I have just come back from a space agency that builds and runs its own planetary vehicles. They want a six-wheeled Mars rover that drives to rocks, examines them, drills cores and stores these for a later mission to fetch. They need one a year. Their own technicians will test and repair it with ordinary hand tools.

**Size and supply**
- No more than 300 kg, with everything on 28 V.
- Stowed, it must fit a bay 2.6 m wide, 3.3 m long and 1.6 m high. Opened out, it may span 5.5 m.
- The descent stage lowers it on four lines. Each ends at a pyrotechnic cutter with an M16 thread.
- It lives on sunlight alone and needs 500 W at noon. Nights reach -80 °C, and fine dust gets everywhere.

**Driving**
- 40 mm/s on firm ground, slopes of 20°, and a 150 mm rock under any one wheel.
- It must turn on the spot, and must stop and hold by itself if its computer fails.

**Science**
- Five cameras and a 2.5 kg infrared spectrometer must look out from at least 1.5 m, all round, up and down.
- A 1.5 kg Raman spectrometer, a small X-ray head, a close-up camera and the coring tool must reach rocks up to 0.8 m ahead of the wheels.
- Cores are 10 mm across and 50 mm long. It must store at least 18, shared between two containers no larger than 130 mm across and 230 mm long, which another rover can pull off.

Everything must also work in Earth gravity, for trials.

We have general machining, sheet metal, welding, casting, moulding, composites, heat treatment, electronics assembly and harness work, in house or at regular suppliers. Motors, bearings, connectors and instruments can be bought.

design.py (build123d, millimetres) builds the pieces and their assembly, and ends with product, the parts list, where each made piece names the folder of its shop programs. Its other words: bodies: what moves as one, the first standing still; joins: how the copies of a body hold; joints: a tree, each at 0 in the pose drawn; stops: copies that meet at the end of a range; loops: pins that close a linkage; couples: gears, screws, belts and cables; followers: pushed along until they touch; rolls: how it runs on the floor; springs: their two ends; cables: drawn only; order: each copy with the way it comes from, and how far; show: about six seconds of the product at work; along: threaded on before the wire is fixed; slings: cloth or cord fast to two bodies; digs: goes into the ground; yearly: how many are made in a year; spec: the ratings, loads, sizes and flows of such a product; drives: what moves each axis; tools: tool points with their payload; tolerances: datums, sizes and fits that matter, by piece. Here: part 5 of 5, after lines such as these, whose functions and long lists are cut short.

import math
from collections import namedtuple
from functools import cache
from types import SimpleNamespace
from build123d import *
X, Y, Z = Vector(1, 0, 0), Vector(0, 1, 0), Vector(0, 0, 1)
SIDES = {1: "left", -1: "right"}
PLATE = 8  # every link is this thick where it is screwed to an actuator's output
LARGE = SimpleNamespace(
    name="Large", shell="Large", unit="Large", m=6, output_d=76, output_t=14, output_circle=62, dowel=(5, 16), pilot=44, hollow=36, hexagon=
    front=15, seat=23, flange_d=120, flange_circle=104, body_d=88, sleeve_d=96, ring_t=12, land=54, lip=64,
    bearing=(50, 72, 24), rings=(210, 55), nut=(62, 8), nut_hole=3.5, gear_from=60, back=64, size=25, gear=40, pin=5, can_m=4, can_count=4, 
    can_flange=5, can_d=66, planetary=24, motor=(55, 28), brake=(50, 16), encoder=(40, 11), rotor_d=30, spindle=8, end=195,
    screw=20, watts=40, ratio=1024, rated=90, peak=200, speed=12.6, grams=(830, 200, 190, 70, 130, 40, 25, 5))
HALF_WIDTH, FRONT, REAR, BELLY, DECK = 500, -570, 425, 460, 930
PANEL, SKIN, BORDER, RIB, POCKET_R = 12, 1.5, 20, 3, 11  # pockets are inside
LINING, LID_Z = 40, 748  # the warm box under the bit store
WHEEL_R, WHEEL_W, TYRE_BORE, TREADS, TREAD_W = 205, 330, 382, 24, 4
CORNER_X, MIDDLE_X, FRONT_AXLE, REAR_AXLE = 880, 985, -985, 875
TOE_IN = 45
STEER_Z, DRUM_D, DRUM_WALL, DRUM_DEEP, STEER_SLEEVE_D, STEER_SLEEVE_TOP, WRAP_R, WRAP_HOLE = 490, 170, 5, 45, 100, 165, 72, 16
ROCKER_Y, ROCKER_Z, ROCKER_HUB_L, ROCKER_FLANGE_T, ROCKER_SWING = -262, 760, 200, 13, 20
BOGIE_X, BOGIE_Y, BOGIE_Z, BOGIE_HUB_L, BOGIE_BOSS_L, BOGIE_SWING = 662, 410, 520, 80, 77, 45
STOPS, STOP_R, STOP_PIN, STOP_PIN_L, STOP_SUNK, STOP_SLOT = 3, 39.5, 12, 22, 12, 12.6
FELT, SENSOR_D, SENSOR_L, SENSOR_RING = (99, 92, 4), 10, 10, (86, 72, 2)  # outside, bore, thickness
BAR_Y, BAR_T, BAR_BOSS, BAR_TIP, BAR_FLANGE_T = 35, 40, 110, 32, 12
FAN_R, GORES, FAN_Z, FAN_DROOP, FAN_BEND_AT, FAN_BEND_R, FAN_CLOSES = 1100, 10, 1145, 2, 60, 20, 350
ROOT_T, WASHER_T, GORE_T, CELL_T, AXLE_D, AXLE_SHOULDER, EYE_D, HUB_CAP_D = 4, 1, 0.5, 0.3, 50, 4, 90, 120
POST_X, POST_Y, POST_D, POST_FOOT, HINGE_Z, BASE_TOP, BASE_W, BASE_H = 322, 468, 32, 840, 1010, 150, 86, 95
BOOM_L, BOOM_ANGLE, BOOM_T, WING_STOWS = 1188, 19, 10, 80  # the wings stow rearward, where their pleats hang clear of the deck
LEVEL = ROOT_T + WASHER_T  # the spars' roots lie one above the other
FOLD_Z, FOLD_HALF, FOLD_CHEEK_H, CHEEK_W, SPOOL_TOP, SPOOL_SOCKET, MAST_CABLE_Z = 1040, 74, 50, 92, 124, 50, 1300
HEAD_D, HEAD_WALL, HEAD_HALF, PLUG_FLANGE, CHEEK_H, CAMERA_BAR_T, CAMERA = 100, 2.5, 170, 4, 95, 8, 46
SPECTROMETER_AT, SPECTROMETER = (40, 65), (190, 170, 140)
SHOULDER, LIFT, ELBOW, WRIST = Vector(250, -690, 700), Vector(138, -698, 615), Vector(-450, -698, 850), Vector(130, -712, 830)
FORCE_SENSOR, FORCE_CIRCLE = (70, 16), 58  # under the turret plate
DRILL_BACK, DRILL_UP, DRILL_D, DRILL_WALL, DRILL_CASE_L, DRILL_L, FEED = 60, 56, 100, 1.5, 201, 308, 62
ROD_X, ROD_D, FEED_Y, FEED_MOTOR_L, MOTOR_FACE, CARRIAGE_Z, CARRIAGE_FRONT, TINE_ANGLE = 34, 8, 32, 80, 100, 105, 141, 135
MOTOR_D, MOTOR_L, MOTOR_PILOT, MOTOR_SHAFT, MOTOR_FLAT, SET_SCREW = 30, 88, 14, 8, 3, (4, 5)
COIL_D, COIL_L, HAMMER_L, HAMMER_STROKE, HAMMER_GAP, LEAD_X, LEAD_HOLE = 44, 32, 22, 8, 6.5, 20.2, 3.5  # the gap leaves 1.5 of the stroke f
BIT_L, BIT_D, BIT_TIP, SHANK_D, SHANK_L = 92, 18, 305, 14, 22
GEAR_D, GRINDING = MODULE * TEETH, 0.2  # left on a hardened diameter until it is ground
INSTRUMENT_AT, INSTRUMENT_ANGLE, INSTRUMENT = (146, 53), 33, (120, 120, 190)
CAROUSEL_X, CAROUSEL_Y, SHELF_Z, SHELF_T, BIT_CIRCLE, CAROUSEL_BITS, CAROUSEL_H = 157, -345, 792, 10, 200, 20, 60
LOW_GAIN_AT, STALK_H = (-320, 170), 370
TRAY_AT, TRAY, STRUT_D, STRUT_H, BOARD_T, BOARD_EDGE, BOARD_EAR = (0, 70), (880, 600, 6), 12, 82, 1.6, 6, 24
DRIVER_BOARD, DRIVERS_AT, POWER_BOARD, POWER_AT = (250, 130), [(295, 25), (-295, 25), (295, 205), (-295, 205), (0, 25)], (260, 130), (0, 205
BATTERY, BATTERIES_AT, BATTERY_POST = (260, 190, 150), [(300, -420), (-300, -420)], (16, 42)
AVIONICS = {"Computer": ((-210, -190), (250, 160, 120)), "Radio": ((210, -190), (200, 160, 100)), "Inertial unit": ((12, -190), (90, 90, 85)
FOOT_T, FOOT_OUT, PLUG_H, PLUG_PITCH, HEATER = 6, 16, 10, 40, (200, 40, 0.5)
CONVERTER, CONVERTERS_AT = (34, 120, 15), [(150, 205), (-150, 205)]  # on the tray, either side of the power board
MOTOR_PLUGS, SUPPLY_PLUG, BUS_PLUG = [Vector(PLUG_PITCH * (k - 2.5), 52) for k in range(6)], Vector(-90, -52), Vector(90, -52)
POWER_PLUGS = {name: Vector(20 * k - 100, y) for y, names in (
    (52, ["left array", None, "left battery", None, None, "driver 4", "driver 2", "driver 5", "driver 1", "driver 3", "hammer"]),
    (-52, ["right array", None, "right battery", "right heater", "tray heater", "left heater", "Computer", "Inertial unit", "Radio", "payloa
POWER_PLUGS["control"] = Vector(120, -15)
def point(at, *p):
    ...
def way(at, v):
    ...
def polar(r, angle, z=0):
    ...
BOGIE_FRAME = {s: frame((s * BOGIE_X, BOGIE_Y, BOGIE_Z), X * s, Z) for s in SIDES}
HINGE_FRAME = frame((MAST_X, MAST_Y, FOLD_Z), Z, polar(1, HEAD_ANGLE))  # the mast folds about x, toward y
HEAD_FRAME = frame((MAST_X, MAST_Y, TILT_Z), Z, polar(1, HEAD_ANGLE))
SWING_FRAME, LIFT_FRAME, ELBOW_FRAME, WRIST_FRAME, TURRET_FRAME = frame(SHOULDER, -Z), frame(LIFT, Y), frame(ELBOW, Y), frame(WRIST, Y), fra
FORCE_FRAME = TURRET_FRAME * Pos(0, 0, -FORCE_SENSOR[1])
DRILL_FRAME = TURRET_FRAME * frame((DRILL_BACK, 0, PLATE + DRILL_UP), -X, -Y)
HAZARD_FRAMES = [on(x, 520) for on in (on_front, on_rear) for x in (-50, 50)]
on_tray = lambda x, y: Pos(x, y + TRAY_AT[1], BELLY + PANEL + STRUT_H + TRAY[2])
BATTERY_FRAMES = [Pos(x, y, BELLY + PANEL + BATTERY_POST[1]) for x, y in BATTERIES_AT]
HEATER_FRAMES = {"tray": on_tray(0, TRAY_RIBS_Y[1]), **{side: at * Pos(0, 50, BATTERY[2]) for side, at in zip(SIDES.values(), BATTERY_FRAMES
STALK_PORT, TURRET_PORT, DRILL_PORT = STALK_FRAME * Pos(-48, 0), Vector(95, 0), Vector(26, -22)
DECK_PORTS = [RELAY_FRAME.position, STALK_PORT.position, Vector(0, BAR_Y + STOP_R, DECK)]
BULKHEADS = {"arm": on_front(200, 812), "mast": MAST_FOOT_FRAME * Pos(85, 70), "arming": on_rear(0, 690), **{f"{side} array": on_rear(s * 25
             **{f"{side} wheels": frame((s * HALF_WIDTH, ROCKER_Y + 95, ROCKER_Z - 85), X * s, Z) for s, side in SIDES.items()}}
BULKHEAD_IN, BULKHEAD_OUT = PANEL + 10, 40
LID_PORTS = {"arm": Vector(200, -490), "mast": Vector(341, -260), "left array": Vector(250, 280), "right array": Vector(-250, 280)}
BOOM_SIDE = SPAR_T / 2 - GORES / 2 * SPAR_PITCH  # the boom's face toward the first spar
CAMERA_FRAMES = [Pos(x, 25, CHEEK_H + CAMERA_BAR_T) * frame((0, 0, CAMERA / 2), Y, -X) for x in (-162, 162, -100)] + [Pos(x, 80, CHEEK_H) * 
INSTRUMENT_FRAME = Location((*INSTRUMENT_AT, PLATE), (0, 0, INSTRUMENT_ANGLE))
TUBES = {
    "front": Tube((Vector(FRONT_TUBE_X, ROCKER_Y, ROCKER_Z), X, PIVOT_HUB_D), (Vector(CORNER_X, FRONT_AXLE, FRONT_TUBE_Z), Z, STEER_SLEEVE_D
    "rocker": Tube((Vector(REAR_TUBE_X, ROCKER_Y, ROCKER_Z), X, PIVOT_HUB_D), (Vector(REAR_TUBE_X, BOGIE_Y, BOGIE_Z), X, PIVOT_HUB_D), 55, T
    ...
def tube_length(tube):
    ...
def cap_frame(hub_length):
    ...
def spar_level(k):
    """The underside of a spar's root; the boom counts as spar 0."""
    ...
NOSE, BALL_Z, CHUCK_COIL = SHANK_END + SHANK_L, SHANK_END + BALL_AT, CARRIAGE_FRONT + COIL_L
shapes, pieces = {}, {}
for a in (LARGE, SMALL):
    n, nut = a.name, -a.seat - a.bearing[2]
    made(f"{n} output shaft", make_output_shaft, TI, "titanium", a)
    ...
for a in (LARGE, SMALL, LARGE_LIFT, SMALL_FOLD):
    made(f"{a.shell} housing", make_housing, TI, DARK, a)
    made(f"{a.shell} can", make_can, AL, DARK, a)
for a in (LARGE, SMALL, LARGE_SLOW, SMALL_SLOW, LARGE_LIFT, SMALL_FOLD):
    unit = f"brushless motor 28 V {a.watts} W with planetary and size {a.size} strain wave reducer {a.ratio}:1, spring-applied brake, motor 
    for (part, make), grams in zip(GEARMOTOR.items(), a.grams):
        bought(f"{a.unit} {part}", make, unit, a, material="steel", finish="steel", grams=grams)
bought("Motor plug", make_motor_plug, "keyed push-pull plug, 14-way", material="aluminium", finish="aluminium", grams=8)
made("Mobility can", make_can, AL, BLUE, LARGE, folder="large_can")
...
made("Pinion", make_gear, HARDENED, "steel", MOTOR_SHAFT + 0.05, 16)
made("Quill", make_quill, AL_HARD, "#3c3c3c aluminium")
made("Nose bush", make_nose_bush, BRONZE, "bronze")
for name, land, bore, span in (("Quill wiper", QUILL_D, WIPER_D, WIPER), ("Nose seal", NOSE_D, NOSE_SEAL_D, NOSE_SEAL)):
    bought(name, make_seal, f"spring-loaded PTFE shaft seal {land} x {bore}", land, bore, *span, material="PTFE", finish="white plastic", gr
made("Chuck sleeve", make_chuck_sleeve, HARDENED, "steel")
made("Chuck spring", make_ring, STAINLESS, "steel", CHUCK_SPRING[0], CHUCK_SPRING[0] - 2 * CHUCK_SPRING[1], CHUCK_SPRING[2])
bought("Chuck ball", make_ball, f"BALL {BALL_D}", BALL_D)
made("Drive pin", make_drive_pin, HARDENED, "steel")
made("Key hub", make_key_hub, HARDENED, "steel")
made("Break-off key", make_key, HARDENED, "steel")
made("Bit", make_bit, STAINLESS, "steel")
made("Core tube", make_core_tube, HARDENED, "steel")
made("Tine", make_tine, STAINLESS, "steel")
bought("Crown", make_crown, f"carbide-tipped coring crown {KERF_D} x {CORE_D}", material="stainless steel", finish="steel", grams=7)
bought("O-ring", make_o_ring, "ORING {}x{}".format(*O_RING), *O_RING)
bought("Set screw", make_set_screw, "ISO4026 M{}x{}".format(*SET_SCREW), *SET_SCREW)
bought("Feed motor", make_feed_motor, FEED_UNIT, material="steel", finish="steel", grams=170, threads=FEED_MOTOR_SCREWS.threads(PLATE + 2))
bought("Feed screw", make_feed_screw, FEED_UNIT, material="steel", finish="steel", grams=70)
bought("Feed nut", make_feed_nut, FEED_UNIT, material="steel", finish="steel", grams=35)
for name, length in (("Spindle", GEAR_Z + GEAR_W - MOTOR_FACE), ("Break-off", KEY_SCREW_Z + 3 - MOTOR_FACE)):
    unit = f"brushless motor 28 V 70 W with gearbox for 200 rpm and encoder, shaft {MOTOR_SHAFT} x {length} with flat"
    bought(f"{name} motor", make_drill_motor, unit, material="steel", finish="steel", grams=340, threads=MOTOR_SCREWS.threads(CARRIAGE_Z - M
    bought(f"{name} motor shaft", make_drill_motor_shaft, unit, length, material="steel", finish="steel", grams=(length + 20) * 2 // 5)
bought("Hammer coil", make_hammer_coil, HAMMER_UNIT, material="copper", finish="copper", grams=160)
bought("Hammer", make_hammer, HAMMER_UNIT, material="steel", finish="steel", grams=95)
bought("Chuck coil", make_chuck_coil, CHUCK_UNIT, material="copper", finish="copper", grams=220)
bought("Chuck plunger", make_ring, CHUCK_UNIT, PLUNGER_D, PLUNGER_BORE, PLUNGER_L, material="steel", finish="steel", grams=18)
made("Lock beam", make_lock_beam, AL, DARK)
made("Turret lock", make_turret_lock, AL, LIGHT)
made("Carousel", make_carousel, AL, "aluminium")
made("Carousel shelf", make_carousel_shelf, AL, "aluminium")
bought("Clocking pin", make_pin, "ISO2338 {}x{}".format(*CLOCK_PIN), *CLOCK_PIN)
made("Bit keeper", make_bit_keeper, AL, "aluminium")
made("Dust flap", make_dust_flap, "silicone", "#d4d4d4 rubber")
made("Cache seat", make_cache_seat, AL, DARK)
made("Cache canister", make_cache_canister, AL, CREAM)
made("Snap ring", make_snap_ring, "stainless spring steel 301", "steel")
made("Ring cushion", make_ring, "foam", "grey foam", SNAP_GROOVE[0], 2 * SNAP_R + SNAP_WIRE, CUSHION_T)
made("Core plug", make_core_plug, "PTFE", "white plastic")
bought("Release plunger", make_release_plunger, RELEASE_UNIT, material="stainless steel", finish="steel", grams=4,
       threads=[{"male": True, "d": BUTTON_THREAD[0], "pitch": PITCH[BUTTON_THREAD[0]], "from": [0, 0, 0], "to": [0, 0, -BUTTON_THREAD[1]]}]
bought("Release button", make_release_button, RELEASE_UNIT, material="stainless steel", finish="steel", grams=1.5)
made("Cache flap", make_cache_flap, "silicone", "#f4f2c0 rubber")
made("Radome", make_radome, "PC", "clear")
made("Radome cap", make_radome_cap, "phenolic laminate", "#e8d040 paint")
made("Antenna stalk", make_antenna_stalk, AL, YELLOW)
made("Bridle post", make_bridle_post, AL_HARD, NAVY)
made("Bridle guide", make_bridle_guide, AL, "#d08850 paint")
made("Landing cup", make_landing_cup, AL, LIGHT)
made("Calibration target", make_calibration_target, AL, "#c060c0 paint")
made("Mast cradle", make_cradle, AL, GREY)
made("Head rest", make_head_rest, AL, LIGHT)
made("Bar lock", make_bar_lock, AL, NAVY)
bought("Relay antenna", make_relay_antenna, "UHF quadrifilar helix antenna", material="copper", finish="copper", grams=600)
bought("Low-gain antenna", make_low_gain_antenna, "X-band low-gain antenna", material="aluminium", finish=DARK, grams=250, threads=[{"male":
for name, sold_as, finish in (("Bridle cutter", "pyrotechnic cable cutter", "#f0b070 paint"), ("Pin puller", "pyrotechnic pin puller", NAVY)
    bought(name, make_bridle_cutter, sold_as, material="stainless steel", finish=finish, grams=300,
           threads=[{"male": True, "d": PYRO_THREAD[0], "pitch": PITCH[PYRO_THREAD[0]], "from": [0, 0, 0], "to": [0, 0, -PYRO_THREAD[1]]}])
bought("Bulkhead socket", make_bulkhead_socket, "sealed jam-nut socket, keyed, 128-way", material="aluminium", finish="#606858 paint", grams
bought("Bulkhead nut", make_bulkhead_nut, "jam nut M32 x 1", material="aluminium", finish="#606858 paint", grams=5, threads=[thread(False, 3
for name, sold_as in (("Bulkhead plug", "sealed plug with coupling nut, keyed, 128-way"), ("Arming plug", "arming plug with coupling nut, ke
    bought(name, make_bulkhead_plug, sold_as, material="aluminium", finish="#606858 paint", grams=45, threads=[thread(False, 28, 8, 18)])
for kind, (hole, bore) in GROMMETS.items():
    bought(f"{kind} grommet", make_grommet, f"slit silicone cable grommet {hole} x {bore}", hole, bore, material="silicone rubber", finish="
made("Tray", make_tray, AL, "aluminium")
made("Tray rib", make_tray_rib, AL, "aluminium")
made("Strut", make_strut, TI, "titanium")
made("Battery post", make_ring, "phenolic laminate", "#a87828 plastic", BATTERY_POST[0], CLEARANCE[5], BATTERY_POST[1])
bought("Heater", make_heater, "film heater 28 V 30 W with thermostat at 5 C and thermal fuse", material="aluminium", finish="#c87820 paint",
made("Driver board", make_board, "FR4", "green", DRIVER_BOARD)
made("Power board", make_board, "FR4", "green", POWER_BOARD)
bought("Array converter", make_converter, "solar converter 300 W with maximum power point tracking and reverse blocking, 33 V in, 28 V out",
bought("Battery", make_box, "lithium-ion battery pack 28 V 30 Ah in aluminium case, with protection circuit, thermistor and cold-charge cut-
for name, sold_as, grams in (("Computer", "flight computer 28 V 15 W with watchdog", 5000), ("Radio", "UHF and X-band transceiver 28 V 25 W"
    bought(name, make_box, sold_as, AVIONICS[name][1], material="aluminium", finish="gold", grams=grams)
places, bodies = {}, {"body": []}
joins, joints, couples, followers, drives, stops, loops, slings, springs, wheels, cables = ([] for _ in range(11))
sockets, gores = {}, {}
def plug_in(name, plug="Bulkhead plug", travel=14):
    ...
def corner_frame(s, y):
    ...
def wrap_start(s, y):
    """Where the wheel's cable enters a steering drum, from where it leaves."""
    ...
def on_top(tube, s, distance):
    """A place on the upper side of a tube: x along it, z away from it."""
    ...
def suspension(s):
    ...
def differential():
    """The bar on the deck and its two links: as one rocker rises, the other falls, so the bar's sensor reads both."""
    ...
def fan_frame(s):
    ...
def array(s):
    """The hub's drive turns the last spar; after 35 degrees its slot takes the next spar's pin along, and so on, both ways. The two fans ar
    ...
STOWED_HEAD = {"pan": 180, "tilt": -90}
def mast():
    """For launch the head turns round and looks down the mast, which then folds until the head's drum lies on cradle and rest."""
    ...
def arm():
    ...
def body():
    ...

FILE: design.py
def copies(name):
    return [at * shapes[name]() for at in places[name]]


order = body() + suspension(1) + suspension(-1) + differential() + mast()
drill_bit, arm_steps = arm()
order += arm_steps + array(1) + array(-1) + plug_in("arming", "Arming plug")



def way_of(body, at, *corners):
    """Corners of a cable's way, each with the body that it is tied to."""
    return [(body, point(at, *p)) for p in corners]


def lane(trunk, k, count, d):
    """The way of one of several cables that are laced together along a trunk."""
    ways = [(q - p).normalized() for (_, p), (_, q) in zip(trunk, trunk[1:])]
    offset, out = way(Location(Plane(origin=(0, 0, 0), z_dir=ways[0])), polar(0.55 * d / math.sin(math.pi / max(count, 2)), 360 * k / count)), []
    for (body, p), a, b in zip(trunk, ways[:1] + ways, ways + ways[-1:]):
        shift = offset - a * (offset.dot(a + b) / a.dot(a + b))
        offset = shift - b * shift.dot(b)
        out.append((body, p + shift))
    return out


def cable(d, corners, finish="#202838 rubber"):
    """Straights joined by bends of four diameters' radius."""
    spots = [p for _, p in corners]
    ways, lengths = [(q - p).normalized() for p, q in zip(spots, spots[1:])], [(q - p).length for p, q in zip(spots, spots[1:])]
    wanted = [0, *[4 * d * math.tan(math.radians(a.get_angle(b)) / 2) for a, b in zip(ways, ways[1:])], 0]
    room = [min(1, 0.96 * length / (a + b + 1e-6)) for length, a, b in zip(lengths, wanted, wanted[1:])]
    through = [[*corners[0], ways[0]]]
    for (body, p), a, b, cut, *rooms in zip(corners[1:], ways, ways[1:], wanted[1:], room, room[1:]):
        cut *= min(rooms)
        through += [[body, p - a * cut, a], [body, p + b * cut, b]] if cut > 0.2 else [[body, p, a]]
    cables.append({"d": d, "finish": finish, "through": through + [[*corners[-1], ways[-1]]]})


def wrap(fixed, moving, at, radii, angles, heights, every=45):
    """A loose coil about a joint's axis, with turns enough to wind in and out over the whole range; each size is (first, last)."""
    count = math.ceil(abs(angles[1] - angles[0]) / every)
    wider = 1 / math.cos(math.radians((angles[1] - angles[0]) / count / 2))
    along = lambda ends, k: ends[0] + (ends[1] - ends[0]) * (k + 0.5) / count
    coil = [polar(along(radii, k) * wider, along(angles, k), along(heights, k)) for k in range(count)]
    return way_of(fixed, at, *coil[:count // 2]) + way_of(moving, at, *coil[count // 2:])


def drum_wrap(fixed, moving, at, r, first, last, above):
    return [*way_of(fixed, at, polar(WRAP_R, first, -above), polar(WRAP_R, first, -34)), *wrap(fixed, moving, at, (r, r), (first, last), (-34, -12), 30),
            *way_of(moving, at, polar(WRAP_R, last, -12), polar(WRAP_R, last, 40))]


def beside(body, name, s, offset, *distances):
    """Along a tube, so far above its upper side; from the far end if a distance is negative."""
    return [(body, point(on_top(TUBES[name], s, x % tube_length(TUBES[name])), 0, 0, offset)) for x in distances]


def under(body, name, s, *distances):
    return beside(body, name, s, -TUBES[name].d - 10, *distances)


def into(name, out=32):
    body, p, outward = sockets[name]
    return [(body, p + outward * out), (body, p)]


LOOM_Z = 722  # the harness crosses the warm box at this height, between the units' plugs and the lid


def rise(at, spot, top):
    foot = point(at, *spot)
    return [("body", foot), ("body", Vector(foot.X, foot.Y, top))]


def driver(k, plug, top=LOOM_Z):
    return rise(on_tray(*DRIVERS_AT[k - 1]), plug + Z * BOARD_T, top)


def power(name, top=LOOM_Z):
    return rise(on_tray(*POWER_AT), POWER_PLUGS[name] + Z * BOARD_T, top)


def unit(name, pin=0, top=LOOM_Z):
    at, size = AVIONICS[name]
    return rise(on_tray(*at), (5.5 * pin, 0, size[2] + PLUG_H), top)


def to_socket(name):
    """The way inside the body to a bulkhead's socket, up through the lid if the socket lies above it."""
    at = BULKHEADS[name]
    if name not in LID_PORTS:
        return way_of("body", at, (0, 0, -PANEL - LINING - 35), (0, 0, -BULKHEAD_IN))
    port, behind = LID_PORTS[name], point(at, 0, 0, -80)
    before, over = [(60, -420, LOOM_Z - 4)] * (name == "arm"), [port + Z * behind.Z] + [behind] * (name == "mast")
    return way_of("body", Location(), *before, port + Z * (LOOM_Z - 4), *over, point(at, 0, 0, -BULKHEAD_IN))


def from_plug(name, out=30):
    return way_of("body", BULKHEADS[name], (0, 0, BULKHEAD_OUT), (0, 0, BULKHEAD_OUT + out))


def feed_socket(name, d, sources):
    for k, source in enumerate(sources):
        cable(d, source + lane(to_socket(name), k, len(sources), d))


def wheel_cables(s):
    side, here = SIDES[s], Location()
    rocker, bogie, board, slack = f"{side} rocker", f"{side} bogie", 1 if s > 0 else 2, ROCKER_Z - 72
    feed_socket(f"{side} wheels", 5, [driver(board, plug, 675) for plug in MOTOR_PLUGS[:5]] + [driver(5, MOTOR_PLUGS[4 + (s > 0)], 675) + way_of("body", here, (s * 360, 40, 675))])
    out = from_plug(f"{side} wheels") + way_of("body", here, (s * 572, ROCKER_Y + 15, slack))
    ahead = out + way_of(rocker, here, (s * 670, ROCKER_Y - 20, slack)) + under(rocker, "front", s, 170, -190)
    behind = [*out, *way_of(rocker, here, (s * 640, ROCKER_Y + 10, slack)), *beside(rocker, "rocker", s, -82, 180), *under(rocker, "rocker", s, 290, -170),
              *way_of(rocker, here, (s * 545, BOGIE_Y - 75, BOGIE_Z), (s * 545, BOGIE_Y, BOGIE_Z), (s * 795, BOGIE_Y, BOGIE_Z))]
    cable(3, behind + way_of(rocker, BOGIE_FRAME[s] * cap_frame(BOGIE_HUB_L), (STOP_R, 0, 46), (STOP_R, 0, SENSOR_L)))
    behind += way_of(bogie, here, (s * 795, BOGIE_Y, BOGIE_Z - 72))
    to_rear = behind + way_of(bogie, here, (s * 725, BOGIE_Y + 40, BOGIE_Z - 68)) + under(bogie, "rear", s, 140, -190)
    for k, (end, y, on, trunk) in enumerate((("front", FRONT_AXLE, rocker, ahead), ("rear", REAR_AXLE, bogie, to_rear))):
        at, fork, first = corner_frame(s, y), f"{side} {end} fork", wrap_start(s, y)
        flank = polar(76, first - 15 * s)
        cable(5, lane(trunk, 2 * k, 5, 5) + way_of(on, at, flank - Z * 85, flank - Z * 245) + into(f"{side} {end} steering", 20))
        down = [(240, 38, STEER_Z - WHEEL_R - 235), (252, 31, STEER_Z - WHEEL_R - 90), (295, 0, STEER_Z - WHEEL_R)]
        cable(5, lane(trunk, 2 * k + 1, 5, 5) + drum_wrap(on, fork, at, WRAP_R - 3, first, 360 * s * (3 + (y < 0)), 88) + way_of(fork, at, *down) + into(f"{side} {end} wheel")[1:])
    to_middle = behind + way_of(bogie, here, (s * 715, BOGIE_Y - 10, BOGIE_Z - 72)) + under(bogie, "middle", s, 150, -110)
    cable(5, lane(to_middle, 4, 5, 5) + way_of(bogie, here, (s * 630, 60, WHEEL_R), (s * 630, 0, WHEEL_R)) + into(f"{side} middle wheel")[1:])


def mast_cables():
    """They cross the mast's hinge close by its axis, and wind round the spool."""
    top, amber, inlet = CHEEK_H + CAMERA_BAR_T + CAMERA / 2, "#d08850 rubber", MAST_CABLE_Z - FOLD_Z
    feed_socket("mast", 4, [driver(5, MOTOR_PLUGS[1]), driver(1, MOTOR_PLUGS[5]), driver(3, MOTOR_PLUGS[5]), unit("Computer", -5)])
    rising = from_plug("mast", 16)
    cable(4, lane(rising, 3, 4, 4) + way_of("body", HINGE_FRAME, (112, 30, -24), (113, 0, 0)) + into("mast fold")[1:], amber)
    trunk = [*rising, *way_of("body", HINGE_FRAME, (100, 28, 0)), *way_of("mast table", HINGE_FRAME, (96, 10, 70)), *wrap("mast table", "mast", HINGE_FRAME, (62, 62), (-30, -1380), (80, 122)),
             *way_of("mast", HINGE_FRAME, polar(86, 20, 128), polar(84, 4, 165), polar(62, 0, inlet - 30), polar(60, 0, inlet))]
    cable(4, lane(trunk, 0, 4, 4) + way_of("mast", HINGE_FRAME, (0, 0, inlet)) + into("pan")[1:], amber)
    trunk += way_of("mast", HINGE_FRAME, (0, 0, inlet)) + way_of("mast", HEAD_FRAME, (0, 0, -44))
    cable(4, lane(trunk, 1, 4, 4) + way_of("mast", HEAD_FRAME, (-38, 0, -26)) + into("tilt", 36), amber)
    left, right = (SPECTROMETER_AT[0] + s * SPECTROMETER[0] / 2 for s in (-1, 1))
    cable(4, lane(trunk, 2, 4, 4) + way_of("mast", HEAD_FRAME, (0, 8, -20), (-60, 12, 0), (-120, 0, 0), (-238, 0, 0)) + way_of("head", HEAD_FRAME, (-238, -12, top - 10), (left, -12, top - 10)), amber)
    for k, at in enumerate(CAMERA_FRAMES):
        x, y, z = at.position
        end = [(x, 2 + 2 * k, z), (left if x < 0 else right, 2 + 2 * k, z)] if z > CHEEK_H else [(x, 62, z), (SPECTROMETER_AT[0] + x / 6, 62, z), (SPECTROMETER_AT[0] + x / 6, 62, CHEEK_H + CAMERA_BAR_T)]
        cable(3, way_of("head", HEAD_FRAME, (x, y, z), *end))

def arm_cables():
    """Two-layer polyimide flex cables, 12 wide and 0.6 thick, laid in one stack that sheds one at each joint: 12 x 6 at the shoulder, 12 x 3.6 at the turret."""
    here, flat, offset, orange = Location(), 0.6, SHOULDER.X - LIFT.X, "#e07a30 plastic"
    feed_socket("arm", 4, [*[driver(3, plug) for plug in MOTOR_PLUGS[2:5]], *[driver(4, plug) for plug in MOTOR_PLUGS[2:]], driver(5, MOTOR_PLUGS[0]), driver(5, MOTOR_PLUGS[2]), power("hammer"), unit("Computer", -4)])
    port = from_plug("arm", 10)
    swing = port + drum_wrap("body", "shoulder", SWING_FRAME, WRAP_R + 0.5, 180, -720, 82)
    lift = [*swing, *way_of("shoulder", LIFT_FRAME, (offset + 45, -15, 88), (10, 0, 88)), *way_of("upper arm", LIFT_FRAME, (-22, -62, 80)), *beside("upper arm", "upper arm", 1, 9, 130, -190)]
    elbow = [*lift, *way_of("upper arm", ELBOW_FRAME, (128, 10, -4), (92, 8, -6)), *wrap("upper arm", "forearm", ELBOW_FRAME, (70, 70), (30, 330), (-4, -36))]
    forearm = elbow + beside("forearm", "forearm", 1, 9, 125, -90)
    wrist = [*forearm, *wrap("forearm", "wrist", WRIST_FRAME, (58, 58), (225, 795), (-26, -9)), *way_of("wrist", WRIST_FRAME, (-8, 64, -8), (-25, 70, 25))]
    turret = [*wrist, *way_of("wrist", FORCE_FRAME, polar(66, 125, -134), polar(58, 150, -45), polar(56, 150, -8.5)), *wrap("wrist", "turret", FORCE_FRAME, (54, 74), (160, 1050), (-8.5, -8.5)),
              *way_of("turret", TURRET_FRAME, TURRET_PORT - Z * 24, TURRET_PORT + Z * (PLATE + DRILL_UP + DRILL_PORT.Y))]
    drill_ = turret + way_of("turret", DRILL_FRAME, DRILL_PORT - Z * 18, DRILL_PORT + Z * 24)
    inside = lambda body, *corners: way_of(body, DRILL_FRAME, *corners)
    fold = lambda out, back: inside("turret", (*out, 45), (*out, 92), (*back, 92)) + inside("carriage", (*back, 40))  # it rolls on as the carriage feeds
    coil = lambda y, z: inside("carriage", (LEAD_X, y - 12, 40), (LEAD_X, y, 80), (LEAD_X, y, z))
    cable(flat, port + way_of("body", here, (222, -622, 880), (240, -650, 931)) + into("arm swing", 6), orange)
    for k, (trunk, end) in enumerate((
            (swing, way_of("shoulder", LIFT_FRAME, (offset + 75, -35, -70), (65, 0, -120), (40, 0, -235)) + into("arm lift", 10)),
            (elbow, way_of("forearm", ELBOW_FRAME, (56, -10 - LARGE.sleeve_d / 2, -70), (30, -36, -235)) + into("elbow", 10)),
            (forearm, way_of("forearm", WRIST_FRAME, (-42, -26, -100), (-30, -8, -182)) + into("wrist", 10)),
            (wrist, into("turret", 10)),
            (drill_, inside("turret", (22, -6, 32), (21, 22, 32), (11, FEED_Y, 32))),
            (drill_, fold((34, -16), (24, -31)) + inside("carriage", (MOTOR_D / 2, -GEAR_D, 40))),
            (drill_, fold((31, -29), (21, -14)) + inside("carriage", polar(MOTOR_D / 2, -30, 40))),
            (drill_, fold((24, -21), (40, -12)) + coil(-0.6, CARRIAGE_FRONT + 8) + inside("carriage", (LEAD_X, -LEAD_HOLE / 2, CARRIAGE_FRONT + 10))),
            (drill_, fold((25, -24), (38, -15)) + coil(0.6, CHUCK_COIL)),
            (turret, way_of("turret", TURRET_FRAME * INSTRUMENT_FRAME, (-75, -10, 60), (-INSTRUMENT[0] / 2, -10, 60))))):
        cable(flat, lane(trunk, k, 10, flat) + end, orange)
    raman = lambda z: way_of("turret", TURRET_FRAME * INSTRUMENT_FRAME, (-INSTRUMENT[0] / 2, 10, z), (-78, 10, z))
    cable(2, raman(150) + inside("turret", (-25, DRILL_UP + 19, PLATE / 2), (-7, DRILL_UP + 19, PLATE / 2)))
    cable(2, raman(40) + way_of("turret", TURRET_FRAME, (68, 50, 30), (-40, 50, 30), (-40, 60, 30)))
    cable(2, raman(28) + way_of("turret", TURRET_FRAME, TURRET_PORT + Vector(0, 4, 30), TURRET_PORT + Vector(0, 4, -10), (FORCE_SENSOR[0] / 2, 0, -10)))


def array_cables(s):
    side, at, board = SIDES[s], fan_frame(s), 3 if s > 0 else 4
    wing, here, top, beside_ = f"{side} wing", Location(), HINGE_Z + BASE_TOP + 10, BOOM_SIDE - BOOM_T - 7
    feed_socket(f"{side} array", 4, [driver(board, MOTOR_PLUGS[0]), driver(board, MOTOR_PLUGS[1]), power(f"{side} array")])
    loop = [*from_plug(f"{side} array", 22), *way_of("body", here, (s * (POST_X - 76), POST_Y + 10, top - 90)),
            *way_of(wing, here, *[(s * (POST_X - x), POST_Y + y, top + z) for x, y, z in ((48, 62, -35), (25, 200, -22), (5, 200, 22), (0, 70, 0))])]
    boom = loop + way_of(wing, at, *[(BOOM_L - 10, -58, top - FAN_Z)] * (s < 0), (BOOM_L - 50, -56, -70), (BOOM_L - 130, beside_, -72), (200, beside_, -32))
    cable(4, lane(loop, 0, 3, 4) + way_of(wing, here, (s * POST_X, POST_Y + 36, top + 28)) + into(f"{side} array hinge", 16))
    cable(4, lane(boom, 1, 3, 4) + way_of(wing, at, (60, beside_ - 4, -60), (42, 0, -190)) + into(f"{side} fan", 18))
    terminal = Vector(150, beside_, spar_level(0) + ROOT_T)
    cable(4, lane(boom, 2, 3, 4) + way_of(wing, at, terminal - Z * 30, terminal))
    lying = GORE_T + CELL_T + 0.5
    bus = [corner_ for own, beyond, flat in gores[side] for corner_ in way_of(own, flat, (190, -35, lying)) + way_of(beyond, flat, (190, 30, lying), (190, 48, lying + LEVEL + 1))]
    cable(1, way_of(wing, at, terminal, terminal + Vector(4, 12, 1)) + bus[:-1], "#4444ff plastic")  # flat bus, soldered to each cell sheet


def body_cables():
    here, arming = Location(), to_socket("arming")
    cable(5, driver(2, MOTOR_PLUGS[5], 630) + way_of("body", here, (-52, -20, 630), (-52, -240, 630), (100, -320, 620)) + into("carousel", 27))
    for k, (side, at) in enumerate(zip(SIDES.values(), BATTERY_FRAMES)):
        cable(7, rise(at, (0, 0, BATTERY[2] + PLUG_H), LOOM_Z) + lane(arming, k, 4, 7), "red rubber")
        cable(7, power(f"{side} battery", 660) + lane(arming, k + 2, 4, 7), "red rubber")
    for name, at in HEATER_FRAMES.items():
        cable(3, power(f"{name} heater") + rise(at, (0, 0, 7), LOOM_Z)[::-1], "red rubber")
    for k in range(1, len(DRIVERS_AT) + 1):
        cable(6, power(f"driver {k}", 600 + 8 * k) + driver(k, SUPPLY_PLUG, 600 + 8 * k)[::-1], "red rubber")
        cable(4, unit("Computer", 0.9 * k, LOOM_Z - 8) + driver(k, BUS_PLUG, LOOM_Z - 8)[::-1])
    for name in AVIONICS:
        cable(4, power(name, LOOM_Z + 6) + unit(name, 0, LOOM_Z + 6)[::-1], "red rubber")
    cable(4, power("payload", LOOM_Z + 11) + unit("Computer", -1, LOOM_Z + 11)[::-1], "red rubber")
    cable(4, unit("Computer", 5.5) + power("control")[::-1])
    for x, y in CONVERTERS_AT:
        for aside in (10, 25):  # in from the array, and out to the bus
            cable(4, way_of("body", on_tray(0, y + aside), (0.75 * x, 0, BOARD_T), (0.75 * x, 0, 40), (x, 0, 40), (x, 0, CONVERTER[2])), "red rubber")
    for k, name in enumerate(("Radio", "Inertial unit")):
        cable(4, unit("Computer", 6 - 12 * k, LOOM_Z - 12) + unit(name, -2, LOOM_Z - 12)[::-1])
    for k, at in enumerate(HAZARD_FRAMES):
        x, y = at.position.X, FRONT + 70 if k < 2 else TRAY_AT[1] + TRAY[1] / 2 - 4
        cable(3, way_of("body", here, at.position, (x, y, at.position.Z), (x, y, LOOM_Z)) + unit("Computer", -3.3 + 0.55 * k)[::-1])
    up_to = lambda port, top: way_of("body", here, (port.X, port.Y, LOOM_Z), (port.X, port.Y, top))
    cable(5, unit("Radio", 2) + up_to(DECK_PORTS[0], DECK))
    cable(5, unit("Radio", 4) + up_to(DECK_PORTS[1], DECK + STALK_H + 14) + way_of("body", STALK_PORT, (23, 0, STALK_H + 14)))
    cable(3, driver(5, MOTOR_PLUGS[3]) + up_to(DECK_PORTS[2], DECK + BAR_FLANGE_T - SENSOR_L))


# The harness
for s in SIDES:
    wheel_cables(s)
    array_cables(s)
mast_cables()
arm_cables()
body_cables()

if __name__ == "__main__":
    assembly = Compound(children=[
        *copies("Large output shaft"),  # Large output shaft
        *copies("Large locknut"),  # Large locknut
        *copies("Large spacer"),  # Large spacer
        *copies("Large dowel"),  # Large dowel
        *copies("Large bearing outer ring"),  # Large bearing outer ring
        *copies("Large bearing inner ring"),  # Large bearing inner ring
        *copies("Large seal"),  # Large seal
        *copies("Small output shaft"),  # Small output shaft
        *copies("Small locknut"),  # Small locknut
        *copies("Small spacer"),  # Small spacer
        *copies("Small dowel"),  # Small dowel
        *copies("Small bearing outer ring"),  # Small bearing outer ring
        *copies("Small bearing inner ring"),  # Small bearing inner ring
        *copies("Small seal"),  # Small seal
        *copies("Large housing"),  # Large housing
        *copies("Large can"),  # Large can
        *copies("Small housing"),  # Small housing
        *copies("Small can"),  # Small can
        *copies("Lift housing"),  # Lift housing
        *copies("Lift can"),  # Lift can
        *copies("Fold housing"),  # Fold housing
        *copies("Fold can"),  # Fold can
        *copies("Large gear case"),  # Large gear case
        *copies("Large gear carrier"),  # Large gear carrier
        *copies("Large stator"),  # Large stator
        *copies("Large rotor"),  # Large rotor
        *copies("Large brake"),  # Large brake
        *copies("Large encoder"),  # Large encoder
        *copies("Large output encoder"),  # Large output encoder
        *copies("Large heater"),  # Large heater
        *copies("Small gear case"),  # Small gear case
        *copies("Small gear carrier"),  # Small gear carrier
        *copies("Small stator"),  # Small stator
        *copies("Small rotor"),  # Small rotor
        *copies("Small brake"),  # Small brake
        *copies("Small encoder"),  # Small encoder
        *copies("Small output encoder"),  # Small output encoder
        *copies("Small heater"),  # Small heater
        *copies("Arm gear case"),  # Arm gear case
        *copies("Arm gear carrier"),  # Arm gear carrier
        *copies("Arm stator"),  # Arm stator
        *copies("Arm rotor"),  # Arm rotor
        *copies("Arm brake"),  # Arm brake
        *copies("Arm encoder"),  # Arm encoder
        *copies("Arm output encoder"),  # Arm output encoder
        *copies("Arm heater"),  # Arm heater
        *copies("Wrist gear case"),  # Wrist gear case
        *copies("Wrist gear carrier"),  # Wrist gear carrier
        *copies("Wrist stator"),  # Wrist stator
        *copies("Wrist rotor"),  # Wrist rotor
        *copies("Wrist brake"),  # Wrist brake
        *copies("Wrist encoder"),  # Wrist encoder
        *copies("Wrist output encoder"),  # Wrist output encoder
        *copies("Wrist heater"),  # Wrist heater
        *copies("Lift gear case"),  # Lift gear case
        *copies("Lift gear carrier"),  # Lift gear carrier
        *copies("Lift stator"),  # Lift stator
        *copies("Lift rotor"),  # Lift rotor
        *copies("Lift brake"),  # Lift brake
        *copies("Lift encoder"),  # Lift encoder
        *copies("Lift output encoder"),  # Lift output encoder
        *copies("Lift heater"),  # Lift heater
        *copies("Fold gear case"),  # Fold gear case
        *copies("Fold gear carrier"),  # Fold gear carrier
        *copies("Fold stator"),  # Fold stator
        *copies("Fold rotor"),  # Fold rotor
        *copies("Fold brake"),  # Fold brake
        *copies("Fold encoder"),  # Fold encoder
        *copies("Fold output encoder"),  # Fold output encoder
        *copies("Fold heater"),  # Fold heater
        *copies("Motor plug"),  # Motor plug
        *copies("Mobility can"),  # Mobility can
        *copies("Deck"),  # Deck
        *copies("Belly"),  # Belly
        *copies("Front wall"),  # Front wall
        *copies("Rear wall"),  # Rear wall
        *copies("Floor lining"),  # Floor lining
        *copies("Front lining"),  # Front lining
        *copies("Rear lining"),  # Rear lining
        *copies("Lid lining"),  # Lid lining
        *copies("Left wall"),  # Left wall
        *copies("Left lining"),  # Left lining
        *copies("Left front tube"),  # Left front tube
        *copies("Left rear tube"),  # Left rear tube
        *copies("Right wall"),  # Right wall
        *copies("Right lining"),  # Right lining
        *copies("Right front tube"),  # Right front tube
        *copies("Right rear tube"),  # Right rear tube
        *copies("Rocker tube"),  # Rocker tube
        *copies("Middle tube"),  # Middle tube
        *copies("Tyre"),  # Tyre
        *copies("Wheel hub"),  # Wheel hub
        *copies("Spoke"),  # Spoke
        *copies("Spoke ring"),  # Spoke ring
        *copies("Wheel carrier"),  # Wheel carrier
        *copies("Axle stub"),  # Axle stub
        *copies("Steering sleeve"),  # Steering sleeve
        *copies("Wrap cover"),  # Wrap cover
        *copies("Steering drum"),  # Steering drum
        *copies("Steering fork"),  # Steering fork
        *copies("Rocker pivot"),  # Rocker pivot
        *copies("Bogie pivot"),  # Bogie pivot
        *copies("Bar pivot"),  # Bar pivot
        *copies("Rocker hub"),  # Rocker hub
        *copies("Bogie hub"),  # Bogie hub
        *copies("Hub plug"),  # Hub plug
        *copies("Pivot bush"),  # Pivot bush
        *copies("Pivot cap"),  # Pivot cap
        *copies("Bogie cap"),  # Bogie cap
        *copies("Pivot seal"),  # Pivot seal
        *copies("Angle sensor"),  # Angle sensor
        *copies("Sensor ring"),  # Sensor ring
        *copies("Rocker collar"),  # Rocker collar
        *copies("Front ferrule"),  # Front ferrule
        *copies("Bogie ferrule"),  # Bogie ferrule
        *copies("Lock lug"),  # Lock lug
        *copies("Crank"),  # Crank
        *copies("Crank rib"),  # Crank rib
        *copies("Differential bar"),  # Differential bar
        *copies("Differential link"),  # Differential link
        *copies("Rod end"),  # Rod end
        *copies("Rod end ball"),  # Rod end ball
        *copies("Stop pin"),  # Stop pin
        *copies("Post block"),  # Post block
        *copies("Dowel"),  # Dowel
        *copies("Array post"),  # Array post
        *copies("Array base"),  # Array base
        *copies("Boom"),  # Boom
        *copies("Fan ring"),  # Fan ring
        *copies("Fan axle"),  # Fan axle
        *copies("Spar"),  # Spar
        *copies("Spar root 1"),  # Spar root 1
        *copies("Spar root 2"),  # Spar root 2
        *copies("Spar root 3"),  # Spar root 3
        *copies("Spar root 4"),  # Spar root 4
        *copies("Spar root 5"),  # Spar root 5
        *copies("Spar root 6"),  # Spar root 6
        *copies("Spar root 7"),  # Spar root 7
        *copies("Spar root 8"),  # Spar root 8
        *copies("Spar root 9"),  # Spar root 9
        *copies("Spar root 10"),  # Spar root 10
        *copies("Spar pin"),  # Spar pin
        *copies("Panel catch"),  # Panel catch
        *copies("Wing bracket"),  # Wing bracket
        *copies("Post bearing outer ring"),  # Post bearing outer ring
        *copies("Post bearing inner ring"),  # Post bearing inner ring
        *copies("Moving panel"),  # Moving panel
        *copies("Spar washer"),  # Spar washer
        *copies("Hub cap"),  # Hub cap
        *copies("Gore"),  # Gore
        *copies("Cell sheet"),  # Cell sheet
        *copies("Mast foot"),  # Mast foot
        *copies("Fold barrel"),  # Fold barrel
        *copies("Driven fold cheek"),  # Driven fold cheek
        *copies("Idle fold cheek"),  # Idle fold cheek
        *copies("Mast table"),  # Mast table
        *copies("Mast spool"),  # Mast spool
        *copies("Mast tube"),  # Mast tube
        *copies("Head drum"),  # Head drum
        *copies("Tilt plug"),  # Tilt plug
        *copies("Idle plug"),  # Idle plug
        *copies("Driven cheek"),  # Driven cheek
        *copies("Idle cheek"),  # Idle cheek
        *copies("Camera bar"),  # Camera bar
        *copies("Sun baffle"),  # Sun baffle
        *copies("Tilt bearing outer ring"),  # Tilt bearing outer ring
        *copies("Tilt bearing inner ring"),  # Tilt bearing inner ring
        *copies("Camera"),  # Camera
        *copies("Infrared spectrometer"),  # Infrared spectrometer
        *copies("Shoulder plate"),  # Shoulder plate
        *copies("Shoulder rib"),  # Shoulder rib
        *copies("Shoulder sleeve"),  # Shoulder sleeve
        *copies("Shoulder drum"),  # Shoulder drum
        *copies("Shoulder yoke"),  # Shoulder yoke
        *copies("Shoulder post"),  # Shoulder post
        *copies("Arm cup"),  # Arm cup
        *copies("Upper arm tube"),  # Upper arm tube
        *copies("Forearm tube"),  # Forearm tube
        *copies("Elbow sleeve"),  # Elbow sleeve
        *copies("Wrist sleeve"),  # Wrist sleeve
        *copies("Cable tray"),  # Cable tray
        *copies("Cable saddle"),  # Cable saddle
        *copies("Elbow rest"),  # Elbow rest
        *copies("Wrist bracket"),  # Wrist bracket
        *copies("Turret plate"),  # Turret plate
        *copies("Force sensor"),  # Force sensor
        *copies("Raman spectrometer"),  # Raman spectrometer
        *copies("X-ray spectrometer"),  # X-ray spectrometer
        *copies("Drill back plate"),  # Drill back plate
        *copies("Drill front plate"),  # Drill front plate
        *copies("Drill case"),  # Drill case
        *copies("Guide rod"),  # Guide rod
        *copies("Back feed stop"),  # Back feed stop
        *copies("Front feed stop"),  # Front feed stop
        *copies("Carriage"),  # Carriage
        *copies("Motor plate"),  # Motor plate
        *copies("Guide bush"),  # Guide bush
        *copies("Spindle bush"),  # Spindle bush
        *copies("Spindle"),  # Spindle
        *copies("Spindle gear"),  # Spindle gear
        *copies("Pinion"),  # Pinion
        *copies("Quill"),  # Quill
        *copies("Nose bush"),  # Nose bush
        *copies("Quill wiper"),  # Quill wiper
        *copies("Nose seal"),  # Nose seal
        *copies("Chuck sleeve"),  # Chuck sleeve
        *copies("Chuck spring"),  # Chuck spring
        *copies("Chuck ball"),  # Chuck ball
        *copies("Drive pin"),  # Drive pin
        *copies("Key hub"),  # Key hub
        *copies("Break-off key"),  # Break-off key
        *copies("Bit"),  # Bit
        *copies("Core tube"),  # Core tube
        *copies("Tine"),  # Tine
        *copies("Crown"),  # Crown
        *copies("O-ring"),  # O-ring
        *copies("Set screw"),  # Set screw
        *copies("Feed motor"),  # Feed motor
        *copies("Feed screw"),  # Feed screw
        *copies("Feed nut"),  # Feed nut
        *copies("Spindle motor"),  # Spindle motor
        *copies("Spindle motor shaft"),  # Spindle motor shaft
        *copies("Break-off motor"),  # Break-off motor
        *copies("Break-off motor shaft"),  # Break-off motor shaft
        *copies("Hammer coil"),  # Hammer coil
        *copies("Hammer"),  # Hammer
        *copies("Chuck coil"),  # Chuck coil
        *copies("Chuck plunger"),  # Chuck plunger
        *copies("Lock beam"),  # Lock beam
        *copies("Turret lock"),  # Turret lock
        *copies("Carousel"),  # Carousel
        *copies("Carousel shelf"),  # Carousel shelf
        *copies("Clocking pin"),  # Clocking pin
        *copies("Bit keeper"),  # Bit keeper
        *copies("Dust flap"),  # Dust flap
        *copies("Cache seat"),  # Cache seat
        *copies("Cache canister"),  # Cache canister
        *copies("Snap ring"),  # Snap ring
        *copies("Ring cushion"),  # Ring cushion
        *copies("Core plug"),  # Core plug
        *copies("Release plunger"),  # Release plunger
        *copies("Release button"),  # Release button
        *copies("Cache flap"),  # Cache flap
        *copies("Radome"),  # Radome
        *copies("Radome cap"),  # Radome cap
        *copies("Antenna stalk"),  # Antenna stalk
        *copies("Bridle post"),  # Bridle post
        *copies("Bridle guide"),  # Bridle guide
        *copies("Landing cup"),  # Landing cup
        *copies("Calibration target"),  # Calibration target
        *copies("Mast cradle"),  # Mast cradle
        *copies("Head rest"),  # Head rest
        *copies("Bar lock"),  # Bar lock
        *copies("Relay antenna"),  # Relay antenna
        *copies("Low-gain antenna"),  # Low-gain antenna
        *copies("Bridle cutter"),  # Bridle cutter
        *copies("Pin puller"),  # Pin puller
        *copies("Bulkhead socket"),  # Bulkhead socket
        *copies("Bulkhead nut"),  # Bulkhead nut
        *copies("Bulkhead plug"),  # Bulkhead plug
        *copies("Arming plug"),  # Arming plug
        *copies("Camera grommet"),  # Camera grommet
        *copies("Cable grommet"),  # Cable grommet
        *copies("Bundle grommet"),  # Bundle grommet
        *copies("Tray"),  # Tray
        *copies("Tray rib"),  # Tray rib
        *copies("Strut"),  # Strut
        *copies("Battery post"),  # Battery post
        *copies("Heater"),  # Heater
        *copies("Driver board"),  # Driver board
        *copies("Power board"),  # Power board
        *copies("Array converter"),  # Array converter
        *copies("Battery"),  # Battery
        *copies("Computer"),  # Computer
        *copies("Radio"),  # Radio
        *copies("Inertial unit"),  # Inertial unit
        *copies("Countersunk screw M5x20"),  # Countersunk screw M5x20
        *copies("Screw M5x16"),  # Screw M5x16
        *copies("Screw M3x6"),  # Screw M3x6
        *copies("Screw M5x12"),  # Screw M5x12
        *copies("Screw M5x60"),  # Screw M5x60
        *copies("Screw M4x20"),  # Screw M4x20
        *copies("Screw M6x25"),  # Screw M6x25
        *copies("Screw M5x20"),  # Screw M5x20
        *copies("Screw M3x45"),  # Screw M3x45
        *copies("Screw M4x16"),  # Screw M4x16
        *copies("Screw M6x20"),  # Screw M6x20
        *copies("Screw M8x25"),  # Screw M8x25
        *copies("Screw M4x10"),  # Screw M4x10
        *copies("Screw M4x55"),  # Screw M4x55
        *copies("Screw M3x8"),  # Screw M3x8
        *copies("Screw M8x30"),  # Screw M8x30
        *copies("Countersunk screw M5x16"),  # Countersunk screw M5x16
        *copies("Countersunk screw M3x10"),  # Countersunk screw M3x10
        *copies("Countersunk screw M4x12"),  # Countersunk screw M4x12
        *copies("Screw M3x12"),  # Screw M3x12
        *copies("Screw M3x16"),  # Screw M3x16
        *copies("Screw M4x12"),  # Screw M4x12
        *copies("Screw M8x20"),  # Screw M8x20
        *copies("Screw M4x70"),  # Screw M4x70
        *copies("Screw M8x80"),  # Screw M8x80
    ])

# Supply: two arrays (33 V, 9 A each) charge two batteries (28 V, 30 Ah, fused at 25 A each), each array through a 15 A fuse on the power board and a converter beside it, which tracks the cells' best voltage and lets no current back.
#   Both batteries reach that board through the arming plug in the rear wall: with it out the rover is dead, and the ground charger takes its place.
#   Logic rail, 28 V 3 A: computer, radio and inertial unit, and through the computer's bus cables the drivers' controllers and encoders, which a stop leaves on.
#   Payload rail, 28 V 2 A: through the computer to cameras, spectrometers and force sensor.
#   Heater rail, 28 V 3.3 A, never switched: a 30 W thermostat heater on each battery and on the tray, against the 75 W that the lined box loses at -20 C in a -80 C night.
#   Motor rail, 28 V 15 A: five driver boards and the hammer, each on its own fuse; eight motors run at once at most.
# Stop: two relays in series feed the motor rail only while the computer's watchdog holds them in; when either drops, the motors stop and all brakes close.
#   The second closes once a resistor has charged the drivers; a capacitor times that resistor's switch out, so that it leaves no way round the open relay.
#   The computer reads the voltage behind each, so a welded contact shows.
#   Driving halts at 7 degrees of rocker or 17 of bogie, read by the three angle sensors: well before a rear steering drive could reach an array.
# Each driver board has six channels: a three-phase bridge of 5 A peak with a current shunt, brake and heater outputs, and inputs for motor encoder,
#   output encoder and thermistor, on one fourteen-way plug and cable. The controller limits each motor's current to that motor's own.
#   Board 1: left front and rear steering, the three left wheels, pan. Board 2: the same on the right, and the carousel.
#   Board 3: left array hinge and fan, arm swing, lift, elbow, tilt. Board 4: right array hinge and fan, wrist, turret, feed, spindle.
#   Board 5: break-off, mast fold, the chuck's solenoid on a brake output, and the angle sensors of the bar and the two bogies.
# The power board switches the hammer. One data cable serves the mast head, one the turret, and one each hazard camera.
# Sampling: the drill takes a bit from the carousel through the deck, cores 55 deep with its tines on the rock, parts the core, and leaves the full bit in a canister.
DRIVE, CORE, WINGS_RAISED = 700, 55 + DRILL_L - BIT_TIP, 65
WHEEL_TURN = round(math.degrees(DRIVE / WHEEL_R), 1)
fans = lambda angle: {f"{side} fan": angle for side in SIDES.values()}
both = lambda joint, left: {f"{side} {joint}": s * left for s, side in SIDES.items()}

# Dowels that carry torque: their holes are reamed through both pieces, which are then marked as a pair
DOWELLED = {"Large output shaft": ("Wheel hub", "Steering drum", "Shoulder drum", "Arm cup"),
            "Small output shaft": ("Array post", "Mast table", "Driven cheek", "Driven fold cheek", "Wrist bracket", "Carousel"), "Rear wall": ("Post block",)}

product = {
    "name": "MAX-C sample-caching Mars rover",
    "yearly": 1,
    "pieces": pieces,
    "bodies": bodies,
    "joins": joins,
    "joints": joints,
    "stops": stops,
    "loops": loops,
    "couples": couples,
    "followers": followers,
    "slings": slings,
    "springs": springs,
    "drives": drives,
    "cables": cables,
    "order": order,
    "rolls": {"along": [0, -1, 0], "wheels": [w for w in wheels if "front" not in w[0]]},
    "tools": [{"on": drill_bit[0], "at": point(DRILL_FRAME, 0, 0, BIT_TIP), "payload_kg": 2.5}],  # 25 N on the bit
    "digs": drill_bit,
    "show": [
        {"move": {**both("rear steering", -TOE_IN), **fans(-FAN_CLOSES), **STOWED_HEAD}, "seconds": 0.6},
        {"move": {**both("array hinge", -WINGS_RAISED), "mast fold": 90}, "seconds": 0.5},
        {"move": {**both("array hinge", 0), "mast fold": 0}, "seconds": 0.5},
        {"move": {**both("rear steering", 0), **both("front steering", -TOE_IN), **fans(0), "pan": -110, "tilt": 0, "elbow": -70}, "seconds": 0.8},
        {"move": {"roll": DRIVE, **both("front wheel", WHEEL_TURN), "arm swing": -90, "tilt": -45}, "seconds": 1.1},
        {"move": {"elbow": -170.5, "wrist": 115, "turret": 30, "arm lift": -5}, "seconds": 0.8},
        {"move": {"arm lift": -34.5, "turret": 0, "carousel": 720 / CAROUSEL_BITS}, "seconds": 0.6},
        {"move": {"feed": CORE, "spindle": 1440, "hammer": HAMMER_GAP}, "seconds": 1.1},
        {"move": {"hammer": 0, "break-off": 190}, "seconds": 0.4},
    ],
    "tolerances": {"together": [[first, other] for first, others in DOWELLED.items() for other in others]},
    "spec": {"grams": 300000, "volts": 28},
}
